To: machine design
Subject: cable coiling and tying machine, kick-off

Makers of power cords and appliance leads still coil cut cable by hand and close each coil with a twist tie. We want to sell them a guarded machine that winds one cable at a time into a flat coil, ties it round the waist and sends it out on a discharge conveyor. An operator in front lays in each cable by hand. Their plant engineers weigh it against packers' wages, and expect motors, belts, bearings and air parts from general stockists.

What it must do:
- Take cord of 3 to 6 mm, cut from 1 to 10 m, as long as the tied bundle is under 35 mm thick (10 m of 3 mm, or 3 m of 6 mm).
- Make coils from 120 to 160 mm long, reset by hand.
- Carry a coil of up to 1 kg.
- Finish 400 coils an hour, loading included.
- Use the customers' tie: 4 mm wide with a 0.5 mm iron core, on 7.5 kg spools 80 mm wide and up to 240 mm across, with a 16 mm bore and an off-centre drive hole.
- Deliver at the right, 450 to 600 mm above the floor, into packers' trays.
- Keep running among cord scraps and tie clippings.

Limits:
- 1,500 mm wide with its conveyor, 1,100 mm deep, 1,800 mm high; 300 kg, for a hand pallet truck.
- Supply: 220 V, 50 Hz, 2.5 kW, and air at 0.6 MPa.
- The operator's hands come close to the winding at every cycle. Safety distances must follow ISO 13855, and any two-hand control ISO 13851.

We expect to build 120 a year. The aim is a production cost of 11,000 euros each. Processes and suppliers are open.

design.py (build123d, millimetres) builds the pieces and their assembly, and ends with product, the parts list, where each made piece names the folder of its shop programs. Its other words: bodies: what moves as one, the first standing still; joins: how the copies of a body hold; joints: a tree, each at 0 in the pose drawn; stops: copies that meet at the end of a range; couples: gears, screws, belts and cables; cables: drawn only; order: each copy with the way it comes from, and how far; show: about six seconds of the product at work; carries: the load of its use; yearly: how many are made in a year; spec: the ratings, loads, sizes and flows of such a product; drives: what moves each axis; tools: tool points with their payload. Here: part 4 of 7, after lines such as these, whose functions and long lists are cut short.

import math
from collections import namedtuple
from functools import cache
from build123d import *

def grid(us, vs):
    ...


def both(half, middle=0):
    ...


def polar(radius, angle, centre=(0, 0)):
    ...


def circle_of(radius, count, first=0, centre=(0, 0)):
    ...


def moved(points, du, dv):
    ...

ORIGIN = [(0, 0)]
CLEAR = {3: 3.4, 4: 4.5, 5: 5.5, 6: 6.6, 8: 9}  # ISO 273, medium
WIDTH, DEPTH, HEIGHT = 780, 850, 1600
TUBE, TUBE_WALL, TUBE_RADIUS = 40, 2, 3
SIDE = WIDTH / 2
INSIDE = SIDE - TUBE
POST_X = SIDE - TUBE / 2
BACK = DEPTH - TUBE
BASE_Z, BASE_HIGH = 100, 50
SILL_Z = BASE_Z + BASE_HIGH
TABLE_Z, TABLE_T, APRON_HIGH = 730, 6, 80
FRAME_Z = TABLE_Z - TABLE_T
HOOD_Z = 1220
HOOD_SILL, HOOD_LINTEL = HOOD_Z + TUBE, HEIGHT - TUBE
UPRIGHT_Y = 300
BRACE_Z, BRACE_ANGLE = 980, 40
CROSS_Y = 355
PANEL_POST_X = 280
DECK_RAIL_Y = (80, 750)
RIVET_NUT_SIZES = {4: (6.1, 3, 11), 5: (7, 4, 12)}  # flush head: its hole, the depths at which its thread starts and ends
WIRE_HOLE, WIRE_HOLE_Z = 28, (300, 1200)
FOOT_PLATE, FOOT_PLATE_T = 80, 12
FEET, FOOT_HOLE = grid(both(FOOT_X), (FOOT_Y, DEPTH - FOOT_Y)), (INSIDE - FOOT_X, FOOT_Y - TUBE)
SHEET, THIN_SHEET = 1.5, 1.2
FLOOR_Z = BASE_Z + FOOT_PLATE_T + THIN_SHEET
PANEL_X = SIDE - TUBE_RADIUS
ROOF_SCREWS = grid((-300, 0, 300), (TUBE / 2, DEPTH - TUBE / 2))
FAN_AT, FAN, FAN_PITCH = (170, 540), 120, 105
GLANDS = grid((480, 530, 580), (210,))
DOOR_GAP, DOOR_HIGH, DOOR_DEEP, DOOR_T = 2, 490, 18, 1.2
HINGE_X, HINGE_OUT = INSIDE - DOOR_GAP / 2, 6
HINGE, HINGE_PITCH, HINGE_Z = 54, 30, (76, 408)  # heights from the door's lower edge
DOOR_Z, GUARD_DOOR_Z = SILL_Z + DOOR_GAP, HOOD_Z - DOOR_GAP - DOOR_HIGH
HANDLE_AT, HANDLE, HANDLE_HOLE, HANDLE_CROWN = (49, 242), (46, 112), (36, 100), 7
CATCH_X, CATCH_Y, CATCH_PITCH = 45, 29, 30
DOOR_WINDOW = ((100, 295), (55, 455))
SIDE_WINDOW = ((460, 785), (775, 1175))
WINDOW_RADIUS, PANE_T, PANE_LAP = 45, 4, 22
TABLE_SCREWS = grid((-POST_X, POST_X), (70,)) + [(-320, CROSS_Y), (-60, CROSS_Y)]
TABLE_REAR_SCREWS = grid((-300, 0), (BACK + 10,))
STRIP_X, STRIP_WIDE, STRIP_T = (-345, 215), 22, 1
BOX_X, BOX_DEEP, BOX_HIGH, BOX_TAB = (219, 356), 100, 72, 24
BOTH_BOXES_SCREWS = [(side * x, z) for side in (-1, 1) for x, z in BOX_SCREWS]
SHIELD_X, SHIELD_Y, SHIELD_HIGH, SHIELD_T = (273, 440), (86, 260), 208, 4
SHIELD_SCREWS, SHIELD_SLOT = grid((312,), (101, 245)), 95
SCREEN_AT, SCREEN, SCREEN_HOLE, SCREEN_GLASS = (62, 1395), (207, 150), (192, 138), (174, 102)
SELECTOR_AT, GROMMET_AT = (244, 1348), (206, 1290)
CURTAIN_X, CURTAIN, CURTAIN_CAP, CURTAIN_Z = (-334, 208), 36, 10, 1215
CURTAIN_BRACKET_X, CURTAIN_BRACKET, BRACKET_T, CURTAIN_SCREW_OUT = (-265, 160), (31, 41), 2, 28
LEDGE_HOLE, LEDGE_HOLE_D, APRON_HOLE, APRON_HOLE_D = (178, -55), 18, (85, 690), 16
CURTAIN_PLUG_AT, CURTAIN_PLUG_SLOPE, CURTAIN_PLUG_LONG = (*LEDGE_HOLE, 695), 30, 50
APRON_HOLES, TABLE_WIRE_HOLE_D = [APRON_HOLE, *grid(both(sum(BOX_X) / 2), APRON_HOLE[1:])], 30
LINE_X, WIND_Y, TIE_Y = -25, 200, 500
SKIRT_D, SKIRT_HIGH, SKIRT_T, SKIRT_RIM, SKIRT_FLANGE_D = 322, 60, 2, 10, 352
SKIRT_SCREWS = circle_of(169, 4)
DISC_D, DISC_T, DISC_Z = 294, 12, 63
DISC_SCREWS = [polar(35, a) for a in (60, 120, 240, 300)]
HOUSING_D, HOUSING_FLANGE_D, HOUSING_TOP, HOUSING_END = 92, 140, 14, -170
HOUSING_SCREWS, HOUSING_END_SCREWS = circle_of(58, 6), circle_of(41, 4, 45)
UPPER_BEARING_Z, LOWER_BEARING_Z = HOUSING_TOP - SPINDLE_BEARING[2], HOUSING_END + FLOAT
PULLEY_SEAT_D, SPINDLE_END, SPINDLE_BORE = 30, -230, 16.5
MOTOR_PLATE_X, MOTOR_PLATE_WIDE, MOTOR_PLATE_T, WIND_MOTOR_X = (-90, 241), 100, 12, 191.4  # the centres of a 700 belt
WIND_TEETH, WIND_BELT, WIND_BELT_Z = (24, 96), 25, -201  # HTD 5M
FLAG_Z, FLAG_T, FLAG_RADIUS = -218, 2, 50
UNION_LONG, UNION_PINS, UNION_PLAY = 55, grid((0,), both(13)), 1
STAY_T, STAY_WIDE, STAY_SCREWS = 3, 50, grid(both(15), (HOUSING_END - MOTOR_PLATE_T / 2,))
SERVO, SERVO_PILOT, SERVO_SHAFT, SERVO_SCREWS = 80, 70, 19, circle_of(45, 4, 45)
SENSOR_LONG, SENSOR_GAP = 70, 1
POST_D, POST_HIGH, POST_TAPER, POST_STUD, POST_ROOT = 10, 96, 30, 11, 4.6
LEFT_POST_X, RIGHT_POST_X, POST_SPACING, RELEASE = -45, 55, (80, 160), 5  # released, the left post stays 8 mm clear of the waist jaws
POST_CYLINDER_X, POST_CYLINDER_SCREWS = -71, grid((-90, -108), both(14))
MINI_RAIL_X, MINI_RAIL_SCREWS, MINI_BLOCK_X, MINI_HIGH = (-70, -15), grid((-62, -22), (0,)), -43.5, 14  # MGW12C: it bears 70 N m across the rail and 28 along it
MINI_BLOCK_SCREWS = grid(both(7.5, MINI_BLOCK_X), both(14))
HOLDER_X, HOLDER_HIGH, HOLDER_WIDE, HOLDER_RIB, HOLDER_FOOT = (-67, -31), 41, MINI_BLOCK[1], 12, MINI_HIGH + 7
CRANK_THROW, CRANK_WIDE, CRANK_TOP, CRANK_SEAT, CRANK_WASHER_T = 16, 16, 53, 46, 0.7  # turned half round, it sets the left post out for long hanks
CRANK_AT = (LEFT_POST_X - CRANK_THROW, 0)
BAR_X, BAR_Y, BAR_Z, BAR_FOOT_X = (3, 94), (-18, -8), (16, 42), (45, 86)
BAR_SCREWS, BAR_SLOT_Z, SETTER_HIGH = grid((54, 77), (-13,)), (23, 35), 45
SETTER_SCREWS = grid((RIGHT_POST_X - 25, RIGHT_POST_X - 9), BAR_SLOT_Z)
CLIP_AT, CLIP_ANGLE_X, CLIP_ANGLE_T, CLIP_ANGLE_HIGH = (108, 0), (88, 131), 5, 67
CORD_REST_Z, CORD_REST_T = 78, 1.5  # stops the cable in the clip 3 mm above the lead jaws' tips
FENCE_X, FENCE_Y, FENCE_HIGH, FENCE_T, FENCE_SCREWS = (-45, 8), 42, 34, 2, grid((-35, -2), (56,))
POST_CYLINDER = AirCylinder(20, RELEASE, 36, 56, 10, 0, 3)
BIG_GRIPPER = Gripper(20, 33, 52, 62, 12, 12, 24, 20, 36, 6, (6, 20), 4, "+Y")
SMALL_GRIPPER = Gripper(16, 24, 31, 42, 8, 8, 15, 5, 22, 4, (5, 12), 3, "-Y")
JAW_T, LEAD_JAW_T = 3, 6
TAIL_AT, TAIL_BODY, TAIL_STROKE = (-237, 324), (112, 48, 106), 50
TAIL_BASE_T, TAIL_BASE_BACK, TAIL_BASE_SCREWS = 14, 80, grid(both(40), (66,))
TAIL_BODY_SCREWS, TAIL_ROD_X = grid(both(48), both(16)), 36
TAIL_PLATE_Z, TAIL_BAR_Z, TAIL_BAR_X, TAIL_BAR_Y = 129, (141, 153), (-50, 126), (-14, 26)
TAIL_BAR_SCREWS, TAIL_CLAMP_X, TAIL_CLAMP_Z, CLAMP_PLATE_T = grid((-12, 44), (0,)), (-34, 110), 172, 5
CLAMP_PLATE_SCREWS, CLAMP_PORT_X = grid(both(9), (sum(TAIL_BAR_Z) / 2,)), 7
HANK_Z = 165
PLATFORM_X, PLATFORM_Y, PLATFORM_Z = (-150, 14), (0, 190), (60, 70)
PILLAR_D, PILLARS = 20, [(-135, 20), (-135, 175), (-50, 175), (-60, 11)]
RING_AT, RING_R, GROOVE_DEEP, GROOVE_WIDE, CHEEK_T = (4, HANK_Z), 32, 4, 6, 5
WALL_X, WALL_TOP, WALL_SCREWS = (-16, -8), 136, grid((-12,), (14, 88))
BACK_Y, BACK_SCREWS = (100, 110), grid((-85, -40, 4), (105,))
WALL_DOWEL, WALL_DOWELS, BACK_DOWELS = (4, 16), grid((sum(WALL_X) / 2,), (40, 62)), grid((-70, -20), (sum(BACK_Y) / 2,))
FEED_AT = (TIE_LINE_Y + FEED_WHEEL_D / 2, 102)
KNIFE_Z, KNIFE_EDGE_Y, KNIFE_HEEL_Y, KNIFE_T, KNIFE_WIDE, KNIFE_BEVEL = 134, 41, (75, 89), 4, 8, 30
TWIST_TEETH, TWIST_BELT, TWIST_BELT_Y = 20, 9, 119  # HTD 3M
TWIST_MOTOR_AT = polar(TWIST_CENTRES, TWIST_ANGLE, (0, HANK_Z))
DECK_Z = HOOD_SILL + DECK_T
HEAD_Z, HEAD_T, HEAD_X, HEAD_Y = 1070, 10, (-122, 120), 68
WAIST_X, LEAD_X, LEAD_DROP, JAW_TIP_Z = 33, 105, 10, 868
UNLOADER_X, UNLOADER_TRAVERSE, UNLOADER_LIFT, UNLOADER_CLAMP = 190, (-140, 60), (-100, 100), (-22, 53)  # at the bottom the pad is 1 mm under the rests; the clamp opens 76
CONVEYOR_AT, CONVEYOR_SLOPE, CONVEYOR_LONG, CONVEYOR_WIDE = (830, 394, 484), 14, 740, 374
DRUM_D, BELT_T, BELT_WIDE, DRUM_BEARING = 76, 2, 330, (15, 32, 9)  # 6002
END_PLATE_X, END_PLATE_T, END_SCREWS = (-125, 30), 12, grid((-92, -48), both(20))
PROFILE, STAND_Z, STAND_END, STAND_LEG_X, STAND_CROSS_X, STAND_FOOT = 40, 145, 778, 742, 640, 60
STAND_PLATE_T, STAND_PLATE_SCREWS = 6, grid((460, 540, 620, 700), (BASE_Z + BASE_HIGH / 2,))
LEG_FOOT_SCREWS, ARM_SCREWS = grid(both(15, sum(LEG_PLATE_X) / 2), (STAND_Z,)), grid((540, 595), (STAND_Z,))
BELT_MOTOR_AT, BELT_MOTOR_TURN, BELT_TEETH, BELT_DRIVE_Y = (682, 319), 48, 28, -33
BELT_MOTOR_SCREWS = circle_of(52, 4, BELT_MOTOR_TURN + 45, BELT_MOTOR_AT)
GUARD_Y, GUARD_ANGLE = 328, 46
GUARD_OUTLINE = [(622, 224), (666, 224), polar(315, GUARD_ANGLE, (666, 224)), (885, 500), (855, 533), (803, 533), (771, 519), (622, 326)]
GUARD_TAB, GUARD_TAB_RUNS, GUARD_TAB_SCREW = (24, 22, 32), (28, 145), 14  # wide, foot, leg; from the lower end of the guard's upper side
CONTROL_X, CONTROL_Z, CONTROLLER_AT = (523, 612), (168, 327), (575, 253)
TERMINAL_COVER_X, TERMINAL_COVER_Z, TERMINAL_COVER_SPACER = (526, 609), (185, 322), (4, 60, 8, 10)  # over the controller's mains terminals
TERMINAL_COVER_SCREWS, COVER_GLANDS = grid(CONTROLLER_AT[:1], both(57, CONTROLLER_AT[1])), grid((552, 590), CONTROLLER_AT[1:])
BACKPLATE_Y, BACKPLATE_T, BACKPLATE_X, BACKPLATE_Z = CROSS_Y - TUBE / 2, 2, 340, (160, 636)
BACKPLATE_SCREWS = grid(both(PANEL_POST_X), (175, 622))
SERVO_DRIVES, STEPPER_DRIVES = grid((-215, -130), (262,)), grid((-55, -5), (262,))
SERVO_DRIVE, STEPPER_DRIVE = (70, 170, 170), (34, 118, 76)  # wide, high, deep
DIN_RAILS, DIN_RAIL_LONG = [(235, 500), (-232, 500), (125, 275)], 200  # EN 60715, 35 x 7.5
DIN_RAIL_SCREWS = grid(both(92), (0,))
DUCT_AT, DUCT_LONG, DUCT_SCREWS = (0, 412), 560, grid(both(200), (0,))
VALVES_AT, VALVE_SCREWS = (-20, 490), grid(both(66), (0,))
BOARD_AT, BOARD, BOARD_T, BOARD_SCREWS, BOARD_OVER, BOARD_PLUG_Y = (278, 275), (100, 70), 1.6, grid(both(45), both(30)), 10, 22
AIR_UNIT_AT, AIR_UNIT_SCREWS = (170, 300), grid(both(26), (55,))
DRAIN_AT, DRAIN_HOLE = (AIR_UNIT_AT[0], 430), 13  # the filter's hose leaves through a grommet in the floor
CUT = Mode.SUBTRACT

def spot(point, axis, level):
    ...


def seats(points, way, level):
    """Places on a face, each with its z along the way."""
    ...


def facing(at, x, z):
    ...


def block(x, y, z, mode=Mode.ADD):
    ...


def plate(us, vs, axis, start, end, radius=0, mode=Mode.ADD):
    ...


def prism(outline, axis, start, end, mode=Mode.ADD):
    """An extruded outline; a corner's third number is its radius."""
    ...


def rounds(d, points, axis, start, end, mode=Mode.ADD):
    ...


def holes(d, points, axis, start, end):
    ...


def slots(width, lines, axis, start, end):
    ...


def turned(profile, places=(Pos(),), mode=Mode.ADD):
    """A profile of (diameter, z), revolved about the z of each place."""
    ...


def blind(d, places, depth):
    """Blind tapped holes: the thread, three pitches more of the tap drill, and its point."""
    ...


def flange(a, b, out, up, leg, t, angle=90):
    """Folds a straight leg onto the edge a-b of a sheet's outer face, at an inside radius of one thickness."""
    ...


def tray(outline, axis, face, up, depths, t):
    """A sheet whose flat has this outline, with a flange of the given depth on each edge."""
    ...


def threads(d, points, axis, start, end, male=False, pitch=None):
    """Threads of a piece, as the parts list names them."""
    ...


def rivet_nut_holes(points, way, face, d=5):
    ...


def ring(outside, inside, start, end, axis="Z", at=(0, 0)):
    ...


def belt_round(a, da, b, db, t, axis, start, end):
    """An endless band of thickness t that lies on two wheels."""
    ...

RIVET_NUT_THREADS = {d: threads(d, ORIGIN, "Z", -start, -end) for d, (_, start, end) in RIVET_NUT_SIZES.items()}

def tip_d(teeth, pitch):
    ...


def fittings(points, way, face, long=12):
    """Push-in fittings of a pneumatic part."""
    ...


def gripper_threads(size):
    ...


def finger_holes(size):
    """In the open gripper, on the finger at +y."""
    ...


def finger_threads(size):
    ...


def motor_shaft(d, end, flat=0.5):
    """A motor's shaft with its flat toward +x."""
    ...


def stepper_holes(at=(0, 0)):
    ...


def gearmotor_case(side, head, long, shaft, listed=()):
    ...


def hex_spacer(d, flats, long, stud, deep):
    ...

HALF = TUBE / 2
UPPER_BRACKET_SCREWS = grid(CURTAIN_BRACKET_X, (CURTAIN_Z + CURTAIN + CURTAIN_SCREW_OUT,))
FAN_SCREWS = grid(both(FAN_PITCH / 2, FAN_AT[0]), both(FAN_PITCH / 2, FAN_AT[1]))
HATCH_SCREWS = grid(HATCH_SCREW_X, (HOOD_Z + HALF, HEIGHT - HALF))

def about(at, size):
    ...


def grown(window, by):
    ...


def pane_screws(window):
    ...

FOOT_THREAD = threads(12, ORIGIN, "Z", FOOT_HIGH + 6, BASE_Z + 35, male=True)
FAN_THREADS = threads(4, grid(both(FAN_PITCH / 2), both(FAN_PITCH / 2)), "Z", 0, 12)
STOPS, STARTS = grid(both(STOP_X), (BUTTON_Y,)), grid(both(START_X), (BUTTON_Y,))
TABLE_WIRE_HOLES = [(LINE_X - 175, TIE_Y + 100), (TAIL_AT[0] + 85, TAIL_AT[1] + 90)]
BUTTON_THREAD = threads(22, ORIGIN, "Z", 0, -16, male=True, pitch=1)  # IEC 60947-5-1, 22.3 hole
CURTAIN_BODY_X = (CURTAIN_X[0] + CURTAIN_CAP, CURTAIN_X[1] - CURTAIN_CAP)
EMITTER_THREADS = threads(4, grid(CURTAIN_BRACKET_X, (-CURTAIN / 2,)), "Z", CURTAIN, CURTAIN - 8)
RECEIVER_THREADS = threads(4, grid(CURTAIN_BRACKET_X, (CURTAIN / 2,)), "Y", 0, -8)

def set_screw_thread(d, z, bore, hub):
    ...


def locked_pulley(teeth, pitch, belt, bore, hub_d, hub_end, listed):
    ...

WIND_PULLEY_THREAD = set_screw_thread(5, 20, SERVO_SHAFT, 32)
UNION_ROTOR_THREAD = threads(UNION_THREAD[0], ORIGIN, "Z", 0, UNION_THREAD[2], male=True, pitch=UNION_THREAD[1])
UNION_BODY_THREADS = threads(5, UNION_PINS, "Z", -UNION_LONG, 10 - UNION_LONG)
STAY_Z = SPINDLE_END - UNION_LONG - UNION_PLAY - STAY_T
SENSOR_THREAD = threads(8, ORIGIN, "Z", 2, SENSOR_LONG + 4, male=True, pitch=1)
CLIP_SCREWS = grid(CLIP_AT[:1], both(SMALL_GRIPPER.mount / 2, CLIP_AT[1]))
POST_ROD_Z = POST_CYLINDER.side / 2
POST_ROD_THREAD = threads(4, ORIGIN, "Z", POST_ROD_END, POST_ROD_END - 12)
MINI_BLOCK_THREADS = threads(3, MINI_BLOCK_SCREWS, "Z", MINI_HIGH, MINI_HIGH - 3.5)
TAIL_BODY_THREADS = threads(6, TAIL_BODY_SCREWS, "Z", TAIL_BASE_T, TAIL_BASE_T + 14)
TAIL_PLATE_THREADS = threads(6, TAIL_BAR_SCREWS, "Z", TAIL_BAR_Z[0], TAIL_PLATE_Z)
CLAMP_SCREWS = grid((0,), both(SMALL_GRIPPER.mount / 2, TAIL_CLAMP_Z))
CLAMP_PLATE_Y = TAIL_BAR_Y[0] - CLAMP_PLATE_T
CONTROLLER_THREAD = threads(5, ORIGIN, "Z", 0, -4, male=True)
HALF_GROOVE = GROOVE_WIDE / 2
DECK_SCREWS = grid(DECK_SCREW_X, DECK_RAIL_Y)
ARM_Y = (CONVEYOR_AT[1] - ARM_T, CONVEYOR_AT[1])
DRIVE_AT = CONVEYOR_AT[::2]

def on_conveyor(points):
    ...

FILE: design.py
GUARD_SEATS = [Plane(spot(polar(SHEET, GUARD_ANGLE - 90, polar(run, GUARD_ANGLE, GUARD_OUTLINE[1])), "Y", sum(ARM_Y) / 2), z_dir=spot(polar(1, GUARD_ANGLE - 90), "Y", 0)).location for run in (15, 100, 170)]
GUARD_BACK_ANGLE = math.degrees(math.atan2(GUARD_OUTLINE[6][1] - GUARD_OUTLINE[7][1], GUARD_OUTLINE[6][0] - GUARD_OUTLINE[7][0]))


def beside_guard(run, out):
    """Along the guard's upper side, and out from its face."""
    return polar(2 * SHEET + out, GUARD_BACK_ANGLE + 90, polar(run, GUARD_BACK_ANGLE, GUARD_OUTLINE[7]))


GUARD_TAB_SCREWS = [beside_guard(run, GUARD_TAB_SCREW) for run in GUARD_TAB_RUNS]
CONTROL_SCREWS = grid((sum(ARM_Y) / 2,), (190, 305))
BOX_WIRE_AT = (533, 235)
CONTROLLER_HOLE, DIAL_AT, ROCKER = (54, 84), (-2, 6), ((-12, 8), (-32, -12))


@cache
def make_motor_arm():
    """It also closes the back of the belt guard."""
    left, (x, z) = CONTROL_X[0] - SHEET, polar(SHEET, GUARD_ANGLE - 90, GUARD_OUTLINE[1])
    low, rise = GUARD_OUTLINE[0][1] - 1, math.tan(math.radians(GUARD_ANGLE))
    with BuildPart() as piece:
        prism([(left, STAND_Z - PROFILE / 2, 3), (CONTROL_X[1], STAND_Z - PROFILE / 2, 3), (CONTROL_X[1], low, 5), (x + (low - z) / rise, low), (*polar(314, GUARD_ANGLE, (x, z)), 5),
               (*GUARD_OUTLINE[3], 3), *((*corner, 3) for corner in on_conveyor([(39, 22), (39, -25), (15, -47), (-120, -47)])),
               *((*beside_guard(GUARD_TAB_RUNS[1] + run, out), 3) for run, out in ((6, GUARD_TAB[1] + 3), (-12, GUARD_TAB[1] + 3), (-12, 0))), (652, 365, 10), (left, 365, 3)], "Y", *ARM_Y)
        plate(*about(CONTROLLER_AT, (60, 90)), "Y", *ARM_Y, 4, CUT)
        holes(24, [BELT_MOTOR_AT], "Y", *ARM_Y)
        slots(7.2, [[polar(far, BELT_MOTOR_TURN, at) for far in both(3)] for at in BELT_MOTOR_SCREWS], "Y", *ARM_Y)  # to tension the belt
        holes(CLEAR[6], ARM_SCREWS + [BOX_WIRE_AT], "Y", *ARM_Y)
        holes(4, TERMINAL_COVER_SCREWS + GUARD_TAB_SCREWS, "Y", *ARM_Y)
        blind(4, GUARD_SEATS + seats(CONTROL_SCREWS, "-X", left), 8)
    return piece.part


@cache
def make_belt_guard():
    short, long = CONVEYOR_AT[1] - END_PLATE_T - 2 - GUARD_Y, ARM_Y[1] + 3 - GUARD_Y
    with BuildPart() as piece:
        tray(GUARD_OUTLINE, "Y", GUARD_Y, "+Y", [short, long, short, short, short, short, short - 8, short], SHEET)
        turned([(0, 0), (CLEAR[4], 0), (CLEAR[4], SHEET), (0, SHEET)], GUARD_SEATS, CUT)
    return piece.part


@cache
def make_guard_tab():
    """Its foot lies on y = 0, and its leg on z = 0."""
    (wide, foot, leg), t = GUARD_TAB, SHEET
    with BuildPart() as piece:
        block(both(wide / 2), (-t, 0), (2 * t, foot))
        flange((-wide / 2, 0, 2 * t), (wide / 2, 0, 2 * t), "-Z", "-Y", leg - 2 * t, t)
        holes(CLEAR[4], [(0, GUARD_TAB_SCREW)], "Y", -t, 0)
    return piece.part


def make_control_box():
    short, long = ARM_Y[0] - 1 - GUARD_Y, ARM_Y[1] + 3 - GUARD_Y
    with BuildPart() as piece:
        tray([(CONTROL_X[0], CONTROL_Z[0]), (CONTROL_X[1], CONTROL_Z[0]), (CONTROL_X[1], CONTROL_Z[1]), (CONTROL_X[0], CONTROL_Z[1])], "Y", GUARD_Y, "+Y", [short, short, short, long], SHEET)
        plate(*about(CONTROLLER_AT, CONTROLLER_HOLE), "Y", GUARD_Y, GUARD_Y + SHEET, 1, CUT)
        holes(CLEAR[4], CONTROL_SCREWS, "X", CONTROL_X[0] - 2 * SHEET, CONTROL_X[0])
        holes(CLEAR[5], [BOX_EARTH_AT], "X", CONTROL_X[0] - 2 * SHEET, CONTROL_X[0])
    return piece.part

TERMINAL_COVER_Y = ARM_Y[1] + TERMINAL_COVER_SPACER[1] + SHEET


@cache
def make_terminal_cover():
    (x0, x1), (z0, z1), span = TERMINAL_COVER_X, TERMINAL_COVER_Z, (TERMINAL_COVER_Y - SHEET, TERMINAL_COVER_Y)
    with BuildPart() as piece:
        tray([(x0, z0), (x1, z0), (x1, z1), (x0, z1)], "Y", TERMINAL_COVER_Y, "-Y", 4 * [TERMINAL_COVER_Y - ARM_Y[1] - 0.5], SHEET)
        holes(CLEAR[4], TERMINAL_COVER_SCREWS, "Y", *span)
        holes(16.5, COVER_GLANDS, "Y", *span)
        holes(CLEAR[5], [COVER_EARTH_AT], "Y", *span)
    return piece.part


@cache
def make_terminal_cover_spacer():
    return hex_spacer(4, 7, *TERMINAL_COVER_SPACER[1:])


@cache
def make_speed_controller():
    with BuildPart() as piece:
        plate(both(30), both(52), "Y", 0, -4, 2)
        plate(*grown(about((0, 0), CONTROLLER_HOLE), -0.2), "Y", 0, 100, 1)
        for side in (-1, 1):
            prism([(side * 26, SHEET), (side * 27.6, SHEET), (side * 26, 8)], "Z", -15, 15)
        rounds(6, [DIAL_AT], "Y", -4, -14)
        for z in both(40):  # the seams of its face plate, and the screw beyond each
            block(both(30), (-4, -3.5), both(0.4, z), CUT)
        rounds(5, grid((0,), both(46)), "Y", -4, -5.2)
        rounds(3, [(-14, 26)], "Y", -4, -5)  # power lamp
        plate(*ROCKER, "Y", -4, 4, 0, CUT)
    return piece.part


@cache
def make_speed_dial():
    with BuildPart() as piece:
        turned([(0, 0), (27, 0), (27, 3), (22, 4), (20, 16), (0, 16)], seats([DIAL_AT], "-Y", -4))
        holes(6, [DIAL_AT], "Y", -4, -14)
    return piece.part


@cache
def make_belt_switch():
    with BuildPart() as piece:
        prism([(4, ROCKER[1][0]), (-9, ROCKER[1][0]), (-6, ROCKER[1][1]), (4, ROCKER[1][1])], "X", *ROCKER[0])
    return piece.part


BELT_MOTOR_THREADS = threads(6, circle_of(52, 4, 45), "Z", 0, -14)
BELT_PULLEY_THREAD = set_screw_thread(5, 14, DRUM_BEARING[0], 30)


@cache
def make_belt_motor():
    return gearmotor_case(90, 65, 195, DRUM_BEARING[0], BELT_MOTOR_THREADS)


@cache
def make_belt_rotor():
    return motor_shaft(DRUM_BEARING[0], 38, 1)


@cache
def make_belt_pulley():
    return locked_pulley(BELT_TEETH, 5, 15, DRUM_BEARING[0], 30, 19, BELT_PULLEY_THREAD)


@cache
def make_drive_belt():
    d = tip_d(BELT_TEETH, 5)
    return belt_round(BELT_MOTOR_AT, d, DRIVE_AT, d, 2, "Y", *both(7.5, CONVEYOR_AT[1] + BELT_DRIVE_Y))


# ======== Electrics and air. Each device stands on z = 0 and reads along x.


def drive_screws(size):
    return grid((0,), both(size[1] / 2 + 7))


def each(places, pattern):
    return [p for at in places for p in moved(pattern, *at)]


BACKPLATE_FACE = BACKPLATE_Y - BACKPLATE_T
DRIVE_SCREWS = each(SERVO_DRIVES, drive_screws(SERVO_DRIVE)) + each(STEPPER_DRIVES, drive_screws(STEPPER_DRIVE))
DEVICE_SCREWS = DRIVE_SCREWS + each(DIN_RAILS, DIN_RAIL_SCREWS) + each([DUCT_AT], DUCT_SCREWS)
AIR_SCREWS = each([VALVES_AT], VALVE_SCREWS) + each([AIR_UNIT_AT], AIR_UNIT_SCREWS)
EARTH_AT, BOX_EARTH_AT, COVER_EARTH_AT, LUG_T, LUG_LONG = (-310, 350), (355, 300), (538, 305), 0.8, 20


@cache
def make_backplate():
    span = (BACKPLATE_FACE, BACKPLATE_Y)
    with BuildPart() as piece:
        plate(both(BACKPLATE_X), BACKPLATE_Z, "Y", *span, 5)
        holes(CLEAR[5], BACKPLATE_SCREWS, "Y", *span)
        rivet_nut_holes(DEVICE_SCREWS, "-Y", BACKPLATE_FACE, d=4)
        rivet_nut_holes(AIR_SCREWS, "+Y", BACKPLATE_Y, d=4)
        holes(CLEAR[5], [EARTH_AT], "Y", *span)
        holes(CLEAR[3], each([BOARD_AT], BOARD_SCREWS), "Y", *span)
    return piece.part


@cache
def make_earth_lock_washer():
    return ring(10, 5.3, 0, LUG_T)


@cache
def make_earth_lug():
    """A ring terminal, its barrel toward +y."""
    with BuildPart() as piece:
        rounds(10, ORIGIN, "Z", 0, LUG_T)
        block(both(2), (0, LUG_LONG), (0, LUG_T))
        rounds(5, [(0, 3)], "Y", LUG_LONG / 2, LUG_LONG)
        holes(5.3, ORIGIN, "Z", 0, LUG_T)
    return piece.part


def drive(size):
    """A book-shaped drive with its fins and plugs."""
    wide, high, deep = size
    with BuildPart() as piece:
        block(both(wide / 2), both(high / 2), (0, deep - 10))
        block(both(wide / 2), both(high / 2 + 14), (0, 3))
        for z in range(12, deep - 20, 12):
            block((-wide / 2, -wide / 4), both(high / 2), (z, z + 7), CUT)
        for y in ((-0.42 * high, -0.05 * high), (0.02 * high, 0.2 * high), (0.26 * high, 0.42 * high)):
            block(both(6, wide / 6), y, (deep - 10, deep))
        holes(CLEAR[4], drive_screws(size), "Z", 0, 3)
    return piece.part


@cache
def make_winding_drive():
    return drive(SERVO_DRIVE)


@cache
def make_stepper_drive():
    return drive(STEPPER_DRIVE)


make_transfer_drive = make_winding_drive


@cache
def make_din_rail():
    half = [(13.5, 0), (13.5, 6.5), (17.5, 6.5), (17.5, 7.5), (12.5, 7.5), (12.5, 1)]
    with BuildPart() as piece:
        prism(half + [(-y, z) for y, z in half[::-1]], "X", *both(DIN_RAIL_LONG / 2))
        holes(CLEAR[4], DIN_RAIL_SCREWS, "Z", 0, 1)
    return piece.part


def rail_device(wide, high, deep, ways):
    """A housing that snaps onto the rail, with a row of terminals on each shoulder."""
    with BuildPart() as piece:
        block(both(wide / 2), both(high / 2), (7.5, deep - 14))
        block(both(wide / 2), both(high / 2 - 13), (deep - 14, deep))
        for side in (-1, 1):
            prism([(side * y, z) for y, z in ((17.5, 7.5), (17.5, 6.5), (16.9, 6.5), (17.9, 3.5), (20, 3.5), (20, 7.5))], "X", *both(wide / 2))
        holes(3.5, grid([wide * ((k + 0.5) / ways - 0.5) for k in range(ways)], both(high / 2 - 6)), "Z", deep - 14, deep - 19)
    return piece.part


RAIL_DEVICES = {  # wide, high, deep, terminals a row; the rail and the place along it
    "PLC": ((170, 90, 80, 24), 0, 0),
    "Breaker": ((36, 82, 72, 2), 1, -78),
    "Contactor": ((45, 78, 90, 4), 1, -33),
    "Safety relay": ((45, 96, 110, 9), 1, 18),
    "Terminal strip": ((50, 56, 48, 8), 1, 71),
    "Control supply": ((40, 125, 118, 4), 2, -58),
    "Stepper supply": ((63, 125, 118, 4), 2, 4),
    "Payout relay": ((27, 78, 70, 4), 2, 62),
}
HOOD_TERMINALS = (150, 56, 48, 24)


@cache
def make_rail_device(name):
    return rail_device(*RAIL_DEVICES[name][0])


@cache
def make_hood_terminals():
    return rail_device(*HOOD_TERMINALS)


@cache
def make_wire_duct():
    with BuildPart() as piece:
        block(both(DUCT_LONG / 2), both(15), (0, 40))
        block(both(DUCT_LONG / 2), both(13.5), (1.5, 40), CUT)
        with Locations((0, 0, 25)), GridLocations(40, 0, 13, 1):
            Box(14, 30, 30, mode=CUT)
        holes(CLEAR[4], DUCT_SCREWS, "Z", 0, 1.5)
    return piece.part


VALVE_X = [19 * k - 47.5 for k in range(6)]


@cache
def make_valve_manifold():
    with BuildPart() as piece:
        block(both(72), both(28), (0, 22))
        for x in VALVE_X:
            block(both(9, x), (-28, 28), (22, 49))
            block(both(8, x), (28, 55), (24, 47))
        fittings(grid(VALVE_X, both(9)), "+Z", 49)
        fittings([(0, 11)], "+X", 72)
        holes(CLEAR[4], VALVE_SCREWS, "Z", 0, 22)
    return piece.part


@cache
def make_air_unit():
    """Filter, regulator with gauge, pressure switch and dump valve."""
    with BuildPart() as piece:
        block(both(33), (20, 62), (0, 3))
        block(both(22), (-5, 40), (3, 52))
        turned([(0, 0), (38, 0), (38, 55), (24, 70), (8, 70), (8, 82), (0, 82)], seats([(0, 28)], "-Y", -5))
        rounds(24, [(0, 32)], "Y", 40, 72)
        rounds(40, [(0, 18)], "Z", 52, 68)
        for way, face in (("+X", 22), ("-X", -22)):
            fittings([(18, 28)], way, face, 10)
        holes(CLEAR[4], AIR_UNIT_SCREWS, "Z", 0, 3)
    return piece.part


@cache
def make_valve_board():
    with BuildPart() as piece:
        plate(*about((0, 0), BOARD), "Z", 0, BOARD_T)
        holes(3.2, BOARD_SCREWS, "Z", 0, BOARD_T)
    return piece.part


BOARD_SPACER = (3, BOARD_OVER, 6, 7)


@cache
def make_board_spacer():
    return hex_spacer(3, 5.5, *BOARD_SPACER[1:])


# ======== Parts list: what each piece is, and the places of its copies

PIECES, PLACES = {}, {}


def listed(name, entry, places):
    PIECES[name], PLACES[name] = entry, list(places) if isinstance(places, (list, tuple)) else [places]


def made(name, stuff, places, **more):
    listed(name, {"folder": name.lower().replace(" ", "_"), "material": stuff[0], "finish": stuff[1], **more}, places)


def bought(name, what, stuff, grams, places, **more):
    listed(name, {"bought": what, "material": stuff[0], "finish": stuff[1], **({"grams": grams} if grams else {}), **more}, places)


def standard(name, what, places, **more):
    listed(name, {"bought": what, **({"finish": "zinc steel"} if what.startswith("ISO") else {}), **more}, places)


def within(frames, places):
    return [frame * place for frame in (frames if isinstance(frames, list) else [frames]) for place in (places if isinstance(places, list) else [places])]


def at_level(points, z):
    return [Pos(x, y, z) for x, y in points]


def set_screw(d, z, flat, long):
    """Where a set screw stands whose point bears at that distance from the axis."""
    return seats([(0, z)], "+X", flat + long)


WHITE = "#e2e5e0 paint"
TUBING, PAINTED, PAINTED_PLATE = ("mild steel S235", WHITE), ("steel DC01", WHITE), ("mild steel S235", WHITE)
ZINCED, STAINLESS, SHAFT_STEEL = ("mild steel S235", "zinc steel"), ("stainless steel 304", "stainless steel"), ("steel C45", "blackened steel")
ALLOY, BLACK_ALLOY, SECTION = ("aluminium 6061-T6", "#d4d4d2 aluminium"), ("aluminium 6061-T6", "#26282a aluminium"), ("aluminium 6063-T6", "#d4d4d2 aluminium")
YELLOW_COATED, CLEAR_ACRYLIC, TOOL_STEEL = ("stainless steel 304", "#d6c94a paint"), ("acrylic", "clear"), ("tool steel O1", "steel")
YELLOW_ALLOY = (ALLOY[0], YELLOW_COATED[1])
STEEL, ZINC_PLATED, CHROME, BRASS = ("steel", "steel"), ("steel", "zinc steel"), ("steel", "chrome"), ("brass", "brass")
LIGHT, DARK, RUBBER = ("aluminium", "#d4d4d2 aluminium"), ("aluminium", "#17181a paint"), ("rubber", "black rubber")
BLACK, GREY, YELLOW = ("ABS", "#17181a plastic"), ("ABS", "#b9bcbd plastic"), ("aluminium", "#eeb01c paint")

HERE = Pos()
FRONT, REAR = Pos(), Pos(0, DEPTH) * Rot(0, 0, 180)
LEFT, RIGHT = Pos(-SIDE, DEPTH / 2) * Rot(0, 0, -90), Pos(SIDE, DEPTH / 2) * Rot(0, 0, 90)
WINDER, TYER = Pos(LINE_X, WIND_Y, TABLE_Z), Pos(LINE_X, TIE_Y, TABLE_Z)
DISC, TAIL, REEL_STAND = WINDER * Pos(0, 0, DISC_Z), Pos(*TAIL_AT, TABLE_Z), Pos(LINE_X, TIE_Y, FRAME_Z)
TRANSFER, HEAD, UNLOADER = Pos(LINE_X, TIE_Y, DECK_Z), Pos(LINE_X, TIE_Y, HEAD_Z), Pos(UNLOADER_X, TIE_Y, DECK_Z)
FLIP = Rot(180, 0, 0)

# ---- Frame
made("Sill", TUBING, within([FRONT, REAR], Pos(0, 0, BASE_Z)))
made("Left base rail", TUBING, LEFT * Pos(0, 0, BASE_Z))
made("Right base rail", TUBING, RIGHT * Pos(0, 0, BASE_Z))
made("Foot plate", PAINTED_PLATE, within([FRONT, REAR], [Pos(-INSIDE, TUBE, BASE_Z), Pos(INSIDE, TUBE, BASE_Z + FOOT_PLATE_T) * Rot(0, 180, 0)]), threads=threads(12, [FOOT_HOLE], "Z", 0, FOOT_PLATE_T))
made("Floor", PAINTED, Pos(0, 0, FLOOR_Z))
made("Floor rail", TUBING, Pos(0, CROSS_Y, FLOOR_Z))
for name in ("Left leg", "Right leg", "Left rear post", "Right rear post", "Front apron", "Rear apron"):
    made(name, TUBING, HERE)
made("Table rail", TUBING, Pos(-POST_X, 0, FRAME_Z - TUBE))
made("Short table rail", TUBING, Pos(POST_X, 0, FRAME_Z - TUBE))
made("Gate bar", PAINTED_PLATE, Pos(POST_X, 0, FRAME_Z))
made("Table cross rail", TUBING, Pos(0, CROSS_Y, FRAME_Z - TUBE))
made("Panel post", TUBING, [Pos(x, CROSS_Y) for x in both(PANEL_POST_X)])
made("Upright", TUBING, [Pos(x, UPRIGHT_Y + HALF, FRAME_Z) for x in both(POST_X)])
made("Brace", TUBING, [Pos(x, UPRIGHT_Y, BRACE_Z) * Rot(0, 0, -90) * Rot(0, -BRACE_ANGLE, 0) for x in both(POST_X)])
made("Hood front rail", TUBING, Pos(0, 0, HOOD_Z))
made("Hood rear rail", TUBING, REAR * Pos(0, 0, HOOD_Z))
made("Hood side rail", TUBING, [side * Pos(0, 0, z) for z in (HOOD_Z, HOOD_LINTEL) for side in (LEFT, RIGHT)])
made("Deck rail", TUBING, [Pos(0, y, HOOD_Z) for y in DECK_RAIL_Y])
made("Hood post", TUBING, within([FRONT, REAR], [Pos(x, HALF, HOOD_SILL) for x in both(POST_X)]))
made("Roof front rail", TUBING, Pos(0, 0, HOOD_LINTEL))
made("Roof rear rail", TUBING, REAR * Pos(0, 0, HOOD_LINTEL))
made("Hood front", PAINTED, HERE)
made("Hood side", PAINTED, [LEFT, RIGHT])
made("Left panel", PAINTED, Pos(-PANEL_X, 0))
made("Right panel", PAINTED, Pos(PANEL_X, 0))
made("Side guard", PAINTED, [Pos(x, 0) for x in both(PANEL_X - SHEET / 2)])
made("Roof", PAINTED, Pos(0, 0, HEIGHT))
standard("Roof screw", "ISO7380 M4x10", seats(ROOF_SCREWS, "+Z", HEIGHT + THIN_SHEET))
made("Hood hatch", PAINTED, Pos(0, DEPTH))
standard("Hatch screw", "ISO7380 M4x10", seats(HATCH_SCREWS, "+Y", DEPTH + THIN_SHEET))
bought("Foot pad", "rubber levelling foot 80, M12 stem", RUBBER, 350, at_level(FEET, 0))
bought("Foot stem", "rubber levelling foot 80, M12 stem", STEEL, 110, at_level(FEET, 0), threads=FOOT_THREAD)
standard("Foot nut", "ISO4032 M12", seats(FEET, "-Z", BASE_Z))
bought("Fan", "filter fan 120 x 25, 24 V 4 W", BLACK, 160, facing((SHEET - PANEL_X, *FAN_AT), "+Y", "+X"), threads=FAN_THREADS)
standard("Fan screw", "ISO7380 M4x12", seats(FAN_SCREWS, "-X", -PANEL_X))
standard("Gland", "GLAND M16", seats(GLANDS, "+X", PANEL_X) + seats(COVER_GLANDS, "+Y", TERMINAL_COVER_Y), finish=BLACK[1])
bought("Gland nut", "gland lock nut M16x1.5", BLACK, 3, seats(GLANDS, "-X", PANEL_X - SHEET) + seats(COVER_GLANDS, "-Y", TERMINAL_COVER_Y - SHEET), threads=threads(16, ORIGIN, "Z", 0, 5, pitch=1.5))

# ---- Doors: the front pair, the rear pair and the guard pair, each left and right
DOORWAYS = [FRONT * Pos(0, 0, DOOR_Z), REAR * Pos(0, 0, DOOR_Z), REAR * Pos(0, 0, GUARD_DOOR_Z)]
HINGES = within(DOORWAYS, [Pos(side * HINGE_X, -HINGE_OUT, z) * Rot(0, 90 - 90 * side, 0) for side in (-1, 1) for z in HINGE_Z])
made("Left door", PAINTED, DOORWAYS[:2])
made("Right door", PAINTED, DOORWAYS[:2])
made("Left guard door", PAINTED, DOORWAYS[2])
made("Right guard door", PAINTED, DOORWAYS[2])
bought("Frame leaf", "cabinet hinge 54 x 54", ("zinc", "#17181a paint"), 50, HINGES)
bought("Door leaf", "cabinet hinge 54 x 54", ("zinc", "#17181a paint"), 40, HINGES)
standard("Hinge screw", "ISO10642 M5x16", within(HINGES, seats(grid((HINGE_PITCH / 2,), both(HINGE_PITCH / 2)), "-Y", 0)))
standard("Door screw", "ISO10642 M5x16", within(HINGES, seats(grid((-HINGE_PITCH / 2,), both(HINGE_PITCH / 2)), "-Y", 0)))
standard("Door nut", "ISO4032 M5", within(HINGES, seats(grid((-HINGE_PITCH / 2,), both(HINGE_PITCH / 2)), "+Y", HINGE_OUT + DOOR_T)))
bought("Handle", "snap-in recessed door pull 46 x 112", ("ABS", "#9c9da0 aluminium"), 40, within(DOORWAYS, [Pos(side * HANDLE_AT[0], 0, HANDLE_AT[1]) * Rot(0, 90 + 90 * side, 0) for side in (-1, 1)]))
SWITCHES = within([FRONT, REAR], [Pos(x, 0, SILL_Z) for x in both(CATCH_X)]) + within(REAR, [Pos(x, 0, HOOD_Z) * Rot(0, 180, 0) for x in both(CATCH_X)])
bought("Guard switch", "coded magnetic safety switch with 40 N holding magnet, 24 V, two contacts", BLACK, 40, SWITCHES)
standard("Catch screw", "ISO7380 M4x16", within(SWITCHES, seats(grid(both(CATCH_PITCH / 2), (CATCH_Y,)), "+Z", 6)))
DOOR_PANES = within(DOORWAYS[2], [Pos(x, DOOR_T + PANE_T / 2) for x in (-sum(DOOR_WINDOW[0]), 0)])
made("Door window", CLEAR_ACRYLIC, DOOR_PANES)
standard("Door window screw", "ISO7380 M4x12", within(DOOR_PANES, seats(pane_screws(DOOR_WINDOW), "-Y", -DOOR_T - PANE_T / 2)))
standard("Door window nut", "ISO10511 M4", within(DOOR_PANES, seats(pane_screws(DOOR_WINDOW), "+Y", PANE_T / 2)))
made("Side window", CLEAR_ACRYLIC, [Pos(x, 0) for x in both(PANEL_X - SHEET - PANE_T / 2)])
standard("Side window screw", "ISO7380 M4x12", seats(pane_screws(SIDE_WINDOW), "-X", -PANEL_X) + seats(pane_screws(SIDE_WINDOW), "+X", PANEL_X))
standard("Side window nut", "ISO10511 M4", seats(pane_screws(SIDE_WINDOW), "+X", SHEET + PANE_T - PANEL_X) + seats(pane_screws(SIDE_WINDOW), "-X", PANEL_X - SHEET - PANE_T))

# ---- Rivet nuts and grommets, by the tube that each sits in
SMALL_RIVET_NUT_NAME, RIVET_NUT_NAME = (f"blind rivet nut M{d}, knurled, flush head" for d in RIVET_NUT_SIZES)
RIVET_NUTS = [
    *zip(["Left leg-1"] * 4 + ["Right leg-1"] * 4 + (["Right rear post-1"] * 4 + ["Left rear post-1"] * 4) * 2, within(HINGES, seats(grid((HINGE_PITCH / 2,), both(HINGE_PITCH / 2)), "-Y", HINGE_OUT))),
    *zip(["Table rail-1", "Short table rail-1"] + ["Table cross rail-1"] * 2 + ["Rear apron-1"] * 2, seats(TABLE_SCREWS + TABLE_REAR_SCREWS, "+Z", FRAME_Z)),
    *zip(["Deck rail-1", "Deck rail-2"] * 3, seats(DECK_SCREWS, "+Z", HOOD_SILL)),
    *zip(["Panel post-1"] * 2 + ["Panel post-2"] * 2, seats(BACKPLATE_SCREWS, "-Y", BACKPLATE_Y)),
    *zip(["Right base rail-1"] * 4, seats(STAND_PLATE_SCREWS, "+X", SIDE))]
bought("Rivet nut", RIVET_NUT_NAME, ZINC_PLATED, 2, [place for _, place in RIVET_NUTS], threads=RIVET_NUT_THREADS[5])
COVER_RIVET_NUTS = [
    *zip(["Roof front rail-1", "Roof rear rail-1"] * 3, seats(ROOF_SCREWS, "+Z", HEIGHT)),
    *zip(["Hood rear rail-1", "Roof rear rail-1"] * 3, seats(HATCH_SCREWS, "+Y", DEPTH)),
    *zip(["Front apron-1", "Left leg-1", "Front apron-1", "Right leg-1"], seats(BOTH_BOXES_SCREWS, "-Y", 0)),
    *zip(["Sill-1"] * 4 + ["Sill-2"] * 4 + ["Hood rear rail-1"] * 4, within(SWITCHES, at_level(grid(both(CATCH_PITCH / 2), (CATCH_Y,)), 0)))]
bought("Cover rivet nut", SMALL_RIVET_NUT_NAME, ZINC_PLATED, 1.3, [place for _, place in COVER_RIVET_NUTS], threads=RIVET_NUT_THREADS[4])
bought("Apron grommet", "rubber grommet 16 x 12, for 2 mm", RUBBER, 1, seats(APRON_HOLES, "-Y", 0) + seats(APRON_HOLES, "+Y", TUBE))
bought("Post grommet", "rubber grommet 28 x 24, for 2 mm", RUBBER, 2, seats(grid(both(POST_X), WIRE_HOLE_Z), "-Y", BACK))
bought("Table grommet", "rubber grommet 30 x 26, for 6 mm", RUBBER, 3, at_level(TABLE_WIRE_HOLES, TABLE_Z))
bought("Ledge grommet", "rubber grommet 18 x 14, for 6 mm", RUBBER, 2, at_level([LEDGE_HOLE], TABLE_Z))

# ---- Table and controls
made("Table", ("mild steel S235", "#c2ccd1 paint"), Pos(0, 0, TABLE_Z))
standard("Table screw", "ISO10642 M5x16", seats(TABLE_SCREWS + TABLE_REAR_SCREWS, "+Z", TABLE_Z))
made("Ledge strip", STAINLESS, Pos(0, 0, TABLE_Z))
made("Button box", STAINLESS, [Pos(x, 0, FRAME_Z) for x in both(sum(BOX_X) / 2)])
standard("Box screw", "ISO7380 M4x10", seats(BOTH_BOXES_SCREWS, "-Y", -SHEET))
made("Side shield", STAINLESS, Pos(0, 0, TABLE_Z))
standard("Shield screw", "ISO4762 M5x10", seats(SHIELD_SCREWS, "+Z", TABLE_Z + SHIELD_T))
STOP_SEATS, START_SEATS = ([Pos(*left, TABLE_Z), Pos(*right, TABLE_Z + STRIP_T)] for left, right in (STOPS, STARTS))
SELECTOR = facing(spot(SELECTOR_AT, "Y", 0), "+X", "-Y")
bought("Stop button", "emergency stop button 22 mm, two NC contacts, 24 V", ("ABS", "#f09a1a plastic"), 40, STOP_SEATS, threads=BUTTON_THREAD)
bought("Stop mushroom", "emergency stop button 22 mm, two NC contacts, 24 V", ("ABS", "#c81f2d plastic"), 15, STOP_SEATS)
bought("Start button", "push button 22 mm, one NO and one NC contact, 24 V", CHROME, 40, START_SEATS, threads=BUTTON_THREAD)
bought("Start cap", "push button 22 mm, one NO and one NC contact, 24 V", ("ABS", "#3f7a5c plastic"), 3, START_SEATS)
bought("Selector", "selector switch 22 mm, three positions, the third with spring return, 24 V", CHROME, 40, SELECTOR * Pos(0, 0, 0.8), threads=BUTTON_THREAD)
bought("Selector knob", "selector switch 22 mm, three positions, the third with spring return, 24 V", BLACK, 6, SELECTOR * Pos(0, 0, 0.8) * Rot(0, 0, 35))
bought("Selector legend", "legend plate 30 x 45 for a 22 mm switch", GREY, 1, SELECTOR)
bought("Button nut", "panel nut M22x1", BLACK, 4, seats(STOPS + STARTS, "-Z", FRAME_Z) + seats([SELECTOR_AT], "+Y", SHEET), threads=threads(22, ORIGIN, "Z", 0, 6, pitch=1))
bought("Screen", "7 inch touch panel, 24 V 8 W, cut-out 192 x 138", ("ABS", "#232427 plastic"), 520, Pos(spot(SCREEN_AT, "Y", 0)))
bought("Screen glass", "7 inch touch panel, 24 V 8 W, cut-out 192 x 138", ("glass", "#dfe8fb plastic"), 70, Pos(spot(SCREEN_AT, "Y", 0)))
bought("Grommet", "rubber grommet 13 x 6", RUBBER, 2, seats([GROMMET_AT], "-Y", 0) + seats([DRAIN_AT], "+Z", FLOOR_Z))
LIGHT_CURTAIN, BARS = "safety light curtain 520 mm, 14 mm resolution, 24 V 5 W", [Pos(0, 0, CURTAIN_Z), Pos(0, 0, TABLE_Z)]
bought("Curtain emitter", LIGHT_CURTAIN, YELLOW, 600, BARS[0], threads=EMITTER_THREADS)
bought("Curtain receiver", LIGHT_CURTAIN, YELLOW, 600, BARS[1], threads=RECEIVER_THREADS)
bought("Curtain window", LIGHT_CURTAIN, ("acrylic", "#2a1512 plastic"), 17, [BARS[0], BARS[1] * Pos(0, 0, CURTAIN - 2)])
bought("Curtain cap", LIGHT_CURTAIN, BLACK, 12, within(BARS, [Pos(CURTAIN_X[0], 0), Pos(CURTAIN_BODY_X[1], 0)]))
CURTAIN_PLUG = Pos(CURTAIN_PLUG_AT) * Rot(0, -90 - CURTAIN_PLUG_SLOPE, 0) * Pos(0, 0, 12)
bought("Curtain plug", "in-line circular plug and socket GX12, five poles, on the lead", CHROME, 22, CURTAIN_PLUG)
BRACKETS = [Pos(x, 0, CURTAIN_Z + CURTAIN) for x in CURTAIN_BRACKET_X] + [facing((x, 0, TABLE_Z), "+X", "+Y") for x in CURTAIN_BRACKET_X]
made("Curtain bracket", STAINLESS, BRACKETS)
standard("Curtain screw", "ISO7380 M4x8", within(BRACKETS, Pos(0, -CURTAIN / 2, BRACKET_T)))
standard("Bracket screw", "ISO4762 M5x10", within(BRACKETS[:2], seats([(0, CURTAIN_SCREW_OUT)], "-Y", -BRACKET_T)))
standard("Receiver screw", "ISO4762 M5x8", within(BRACKETS[2:], seats([(0, CURTAIN_SCREW_OUT)], "-Y", -BRACKET_T)))
standard("Bracket nut", "ISO4032 M5", seats(UPPER_BRACKET_SCREWS, "+Y", SHEET))

# ---- Winding unit
WIND_SERVO_NAME = "AC servo motor 1000 W, 220 V, 3.2 N m, 3000 rpm, 80 flange, with 17-bit encoder"
WIND_MOTOR = WINDER * facing((WIND_MOTOR_X, 0, HOUSING_END), "+X", "-Z") * Rot(0, 0, 180)
WIND_PULLEY = WINDER * Pos(WIND_MOTOR_X, 0, WIND_BELT_Z) * Rot(0, 0, 180)
SPINDLE_BEARINGS = within(WINDER, [Pos(0, 0, z) for z in (UPPER_BEARING_Z, LOWER_BEARING_Z)])
SENSOR = "inductive proximity sensor M8x1, 24 V, 2 mm on all metals"
for name in ("Skirt flange", "Skirt", "Skirt rim"):
    made(name, STAINLESS, WINDER)
standard("Skirt screw", "ISO7380 M4x6", within(WINDER, seats(SKIRT_SCREWS, "+Z", SKIRT_T)))
made("Spindle housing", SHAFT_STEEL, WINDER)
standard("Housing screw", "ISO4762 M6x20", within(WINDER, seats(HOUSING_SCREWS, "+Z", HOUSING_TOP)))
made("Spindle", SHAFT_STEEL, WINDER)
made("Spindle sleeve", SHAFT_STEEL, WINDER)
bought("Spindle inner ring", "ball bearing 6207-2RS C3, 35 x 72 x 17", STEEL, 100, SPINDLE_BEARINGS)
bought("Spindle outer ring", "ball bearing 6207-2RS C3, 35 x 72 x 17", STEEL, 190, SPINDLE_BEARINGS)
bought("Spindle key", "parallel key DIN 6885 A 8x7x28", STEEL, 11, WINDER)
bought("Spindle pulley", "timing pulley HTD 5M, 96 teeth, 25 wide, bore 30 with keyway, four holes in its web", LIGHT, 1250, WINDER * Pos(0, 0, WIND_BELT_Z))
made("Home flag", ZINCED, WINDER)
bought("Lock nut", "bearing lock nut KM6, M30x1.5, self-locking", STEEL, 45, WINDER * Pos(0, 0, FLAG_Z) * FLIP, threads=threads(30, ORIGIN, "Z", 0, 7, pitch=1.5))
made("Motor plate", ALLOY, WINDER)
standard("Motor plate screw", "ISO7380 M5x20", within(WINDER, seats(HOUSING_END_SCREWS, "-Z", HOUSING_END - MOTOR_PLATE_T)))
bought("Winding servo", WIND_SERVO_NAME, DARK, 3150, WIND_MOTOR)
bought("Winding rotor", WIND_SERVO_NAME, STEEL, 140, WIND_MOTOR)
standard("Winding servo screw", "ISO4762 M6x20", within(WIND_MOTOR, seats(SERVO_SCREWS, "-Z", -10)))
bought("Motor pulley", "timing pulley HTD 5M, 24 teeth, 25 wide, bore 19 with keyway", STEEL, 190, WIND_PULLEY, threads=WIND_PULLEY_THREAD)
standard("Motor pulley screw", "ISO4026 M5x6", within(WIND_PULLEY, set_screw(5, 20, SERVO_SHAFT / 2, 6)))
bought("Winding belt", "toothed belt HTD 700-5M-25", RUBBER, 65, WINDER)
bought("Union rotor", "four-way rotary air union, M18x1.5", STEEL, 90, WINDER * Pos(0, 0, SPINDLE_END), threads=UNION_ROTOR_THREAD)
bought("Union body", "four-way rotary air union, M18x1.5", LIGHT, 170, WINDER * Pos(0, 0, SPINDLE_END), threads=UNION_BODY_THREADS)
made("Union stay", ZINCED, WINDER, threads=threads(8, [(-FLAG_RADIUS, 0)], "Z", STAY_Z, STAY_Z + STAY_T, pitch=1))
standard("Stay screw, thread lock", "ISO4762 M5x10", within(WINDER, seats(STAY_SCREWS, "-X", MOTOR_PLATE_X[0] - STAY_T)))
standard("Union pin, thread lock", "ISO4762 M5x8", within(WINDER, seats(UNION_PINS, "-Z", SPINDLE_END - UNION_LONG)))
bought("Home sensor", SENSOR, CHROME, 25, within(WINDER, seats([(-FLAG_RADIUS, 0)], "-Z", FLAG_Z - SENSOR_GAP)), threads=SENSOR_THREAD)
standard("Home sensor nut", "ISO4035 M8x1", within(WINDER, seats([(-FLAG_RADIUS, 0)], "-Z", STAY_Z)))

# ---- Disc
POST_CYLINDER_NAME, POST_AXIS = f"compact air cylinder 20 x {RELEASE}", DISC * facing((POST_CYLINDER_X, 0, POST_ROD_Z), "-Y", "+X")
made("Disc", ALLOY, DISC)
standard("Disc screw", "ISO10642 M6x25", within(DISC, seats(DISC_SCREWS, "+Z", 0)))
bought("Post cylinder", POST_CYLINDER_NAME, LIGHT, 130, POST_AXIS)
bought("Post piston", POST_CYLINDER_NAME, CHROME, 25, POST_AXIS, threads=POST_ROD_THREAD)
standard("Post cylinder screw", "ISO4762 M3x45", within(DISC, seats(POST_CYLINDER_SCREWS, "+Z", POST_CYLINDER.side)))
bought("Post rail", "miniature profile rail MGW12 x 55 with block MGW12C", STEEL, 82, DISC)
bought("Post rail block", "miniature profile rail MGW12 x 55 with block MGW12C", STEEL, 71, DISC, threads=MINI_BLOCK_THREADS)
standard("Post rail screw", "ISO4762 M3x10", within(DISC, seats(MINI_RAIL_SCREWS, "+Z", 4)))
made("Post holder", ALLOY, DISC)
made("Post crank", ALLOY, DISC, threads=threads(6, [(LEFT_POST_X, 0)], "Z", CRANK_TOP, HOLDER_HIGH))
bought("Crank washer", "serrated conical spring washer S6, 10 x 6.4 x 0.7", STEEL, 0.3, DISC * Pos(*CRANK_AT, CRANK_SEAT))
standard("Crank screw", "ISO4762 M6x16", within(DISC, seats([CRANK_AT], "+Z", CRANK_SEAT + CRANK_WASHER_T)))
standard("Holder screw", "ISO4762 M3x10", within(DISC, seats(MINI_BLOCK_SCREWS, "+Z", HOLDER_FOOT)))
standard("Post rod screw", "ISO4762 M4x45", within(DISC, seats([(0, POST_ROD_Z)], "+X", HOLDER_X[1])))
made("Post bar", ALLOY, DISC)
standard("Post bar screw", "ISO4762 M5x20", within(DISC, seats(BAR_SCREWS, "-Z", -DISC_T)))
made("Post setter", ALLOY, DISC, threads=threads(6, [(RIGHT_POST_X, 0)], "Z", SETTER_HIGH, SETTER_HIGH - POST_STUD - 2))
standard("Setting screw", "ISO4762 M5x20", within(DISC, seats(SETTER_SCREWS, "-Y", BAR_Y[0])))
made("Post", ("alloy steel 42CrMo4", "chrome"), within(DISC, [Pos(LEFT_POST_X, 0, CRANK_TOP), Pos(RIGHT_POST_X, 0, SETTER_HIGH)]), threads=threads(6, ORIGIN, "Z", -2, -POST_STUD, male=True))
made("Hank fence", STAINLESS, DISC)

standard("Fence screw", "ISO7380 M4x8", within(DISC, seats(FENCE_SCREWS, "+Z", FENCE_T)))
made("Clip angle", ("aluminium 3003-H14", ALLOY[1]), DISC)
standard("Clip screw", "ISO4762 M4x25", within(DISC, seats(CLIP_SCREWS, "-Z", -DISC_T)))

# ---- Tail fixture
TAIL_CYLINDER_NAME = "guided air cylinder 32 x 50 with reed switches"
made("Tail base", ALLOY, TAIL)
standard("Tail base screw", "ISO4762 M6x20", within(TAIL, seats(TAIL_BASE_SCREWS, "+Z", TAIL_BASE_T)))
bought("Tail cylinder", TAIL_CYLINDER_NAME, LIGHT, 1250, TAIL, threads=TAIL_BODY_THREADS)
bought("Tail piston", TAIL_CYLINDER_NAME, STEEL, 800, TAIL, threads=TAIL_PLATE_THREADS)
standard("Tail cylinder screw", "ISO4762 M6x20", within(TAIL, seats(TAIL_BODY_SCREWS, "-Z", 7)))
made("Tail bar", ALLOY, TAIL)
standard("Tail bar screw", "ISO4762 M6x16", within(TAIL, seats(TAIL_BAR_SCREWS, "+Z", TAIL_BAR_Z[1] - 6.5)))
CLAMP_PLATES = within(TAIL, [Pos(x, 0) for x in TAIL_CLAMP_X])
made("Clamp plate", ALLOY, CLAMP_PLATES)
standard("Clamp plate screw", "ISO4762 M4x12", within(CLAMP_PLATES, seats(CLAMP_PLATE_SCREWS + CLAMP_SCREWS, "-Y", CLAMP_PLATE_Y)))
bought("Flow control", "elbow flow control M5, 4 mm hose", CHROME, 22, within(CLAMP_PLATES, facing((CLAMP_PORT_X, TAIL_BAR_Y[0], TAIL_CLAMP_Z), "+X", "-Y")), threads=CONTROLLER_THREAD)

# ---- Grippers: the clip and the two tail clamps; the two at the waist and the one for the lead
CLAMPS = [DISC * Pos(*CLIP_AT, CLIP_ANGLE_T) * Rot(0, 0, 180)] + within(CLAMP_PLATES, facing((0, TAIL_BAR_Y[0], TAIL_CLAMP_Z), "+X", "+Y"))
GRIPPERS = within(HEAD, [facing((x, 0, z), "-X", "-Z") for x, z in ((-WAIST_X, 0), (WAIST_X, 0), (LEAD_X, -LEAD_DROP))])
PAIR = [Pos(), Rot(0, 0, 180)]


def jaws_on(size, t, side):
    return [Pos(side * (size.finger + t) / 2, 0) * turn for turn in PAIR]


def jaw_screws(size, t, side):
    return seats([(end * y, z) for end in (1, -1) for y, z in finger_holes(size)], "+X" if side > 0 else "-X", side * (size.finger / 2 + t))


CLAMP_NAME, GRIPPER_NAME = (f"parallel gripper air cylinder with rack and pinion, {size.bore} bore, {2 * size.stroke} stroke" for size in (SMALL_GRIPPER, BIG_GRIPPER))
bought("Clamp", CLAMP_NAME, LIGHT, 105, CLAMPS, threads=gripper_threads(SMALL_GRIPPER))
bought("Clamp finger", CLAMP_NAME, STEEL, 10, within(CLAMPS, PAIR), threads=finger_threads(SMALL_GRIPPER))
bought("Clamp pinion", CLAMP_NAME, STEEL, None, CLAMPS)
made("Clamp jaw", STAINLESS, within(CLAMPS, jaws_on(SMALL_GRIPPER, JAW_T, 1)))
made("Cord rest", STAINLESS, CLAMPS[0] * Pos((SMALL_GRIPPER.finger + CORD_REST_T) / 2 + JAW_T, 0))
standard("Clamp jaw screw", "ISO4762 M3x10", within(CLAMPS[0], jaw_screws(SMALL_GRIPPER, JAW_T + CORD_REST_T, 1))[:2] + within(CLAMPS, jaw_screws(SMALL_GRIPPER, JAW_T, 1))[2:])
bought("Gripper", GRIPPER_NAME, LIGHT, 380, GRIPPERS, threads=gripper_threads(BIG_GRIPPER))
bought("Gripper finger", GRIPPER_NAME, STEEL, 40, within(GRIPPERS, PAIR), threads=finger_threads(BIG_GRIPPER))
bought("Gripper pinion", GRIPPER_NAME, STEEL, None, GRIPPERS)
made("Waist jaw", ("stainless steel 420", STAINLESS[1]), within(GRIPPERS[0], jaws_on(BIG_GRIPPER, JAW_T, -1)) + within(GRIPPERS[1], jaws_on(BIG_GRIPPER, JAW_T, 1)))
standard("Waist jaw screw", "ISO7380 M4x12", within(GRIPPERS[0], jaw_screws(BIG_GRIPPER, JAW_T, -1)) + within(GRIPPERS[1], jaw_screws(BIG_GRIPPER, JAW_T, 1)))
made("Lead jaw", YELLOW_COATED, within(GRIPPERS[2], jaws_on(BIG_GRIPPER, LEAD_JAW_T, 1)))
standard("Lead jaw screw", "ISO7380 M4x16", within(GRIPPERS[2], jaw_screws(BIG_GRIPPER, LEAD_JAW_T, 1)))

# ---- Tyer
FEED_NAME, TWIST_NAME = (f"closed-loop stepper motor NEMA 23, {torque} N m, 48 V 3 A, with encoder and index pulse" for torque in (2, 1.2))
FEED_MOTOR, FEED_WHEEL = (TYER * facing((x, *FEED_AT), "+Z", "+X") for x in (WALL_X[0], 0))
TWIST_MOTOR = TYER * facing(spot(TWIST_MOTOR_AT, "Y", BACK_Y[0]), "+Z", "+Y")
TWIST_PULLEYS = [TYER * facing(spot(TWIST_MOTOR_AT, "Y", TWIST_BELT_Y), "+Z", "-Y"), TYER * facing((0, TWIST_BELT_Y, HANK_Z), "+X", "+Y")]
KNIFE_AXIS = TYER * facing((0, BACK_Y[1], KNIFE_Z), "-X", "-Y")
CHEEK_X = HALF_GROOVE + CHEEK_T / 2


def on_twister(y):
    return TYER * facing((0, y, HANK_Z), "+X", "+Y")


made("Pillar", ALLOY, within(TYER, at_level(PILLARS, 0)))
made("Platform", BLACK_ALLOY, TYER)
standard("Pillar screw", "ISO4762 M6x20", within(TYER, seats(PILLARS, "+Z", PLATFORM_Z[1]) + seats(PILLARS, "-Z", -TABLE_T)))
bought("Wall dowel", "dowel pin ISO 8734 4x16", STEEL, 1.6, within(TYER, at_level(WALL_DOWELS + BACK_DOWELS, PLATFORM_Z[0])))
made("Feed wall", BLACK_ALLOY, TYER)
standard("Feed wall screw", "ISO4762 M4x16", within(TYER, seats(WALL_SCREWS, "-Z", PLATFORM_Z[0])))
made("Twister wall", ALLOY, TYER)
standard("Twister wall screw", "ISO4762 M5x20", within(TYER, seats(BACK_SCREWS, "-Z", PLATFORM_Z[0])))
bought("Feed motor", FEED_NAME, DARK, 1080, FEED_MOTOR)
bought("Feed rotor", FEED_NAME, STEEL, 17, FEED_MOTOR)
standard("Feed motor screw", "ISO4762 M4x12", within(FEED_MOTOR, seats(stepper_holes(), "-Z", -5)))
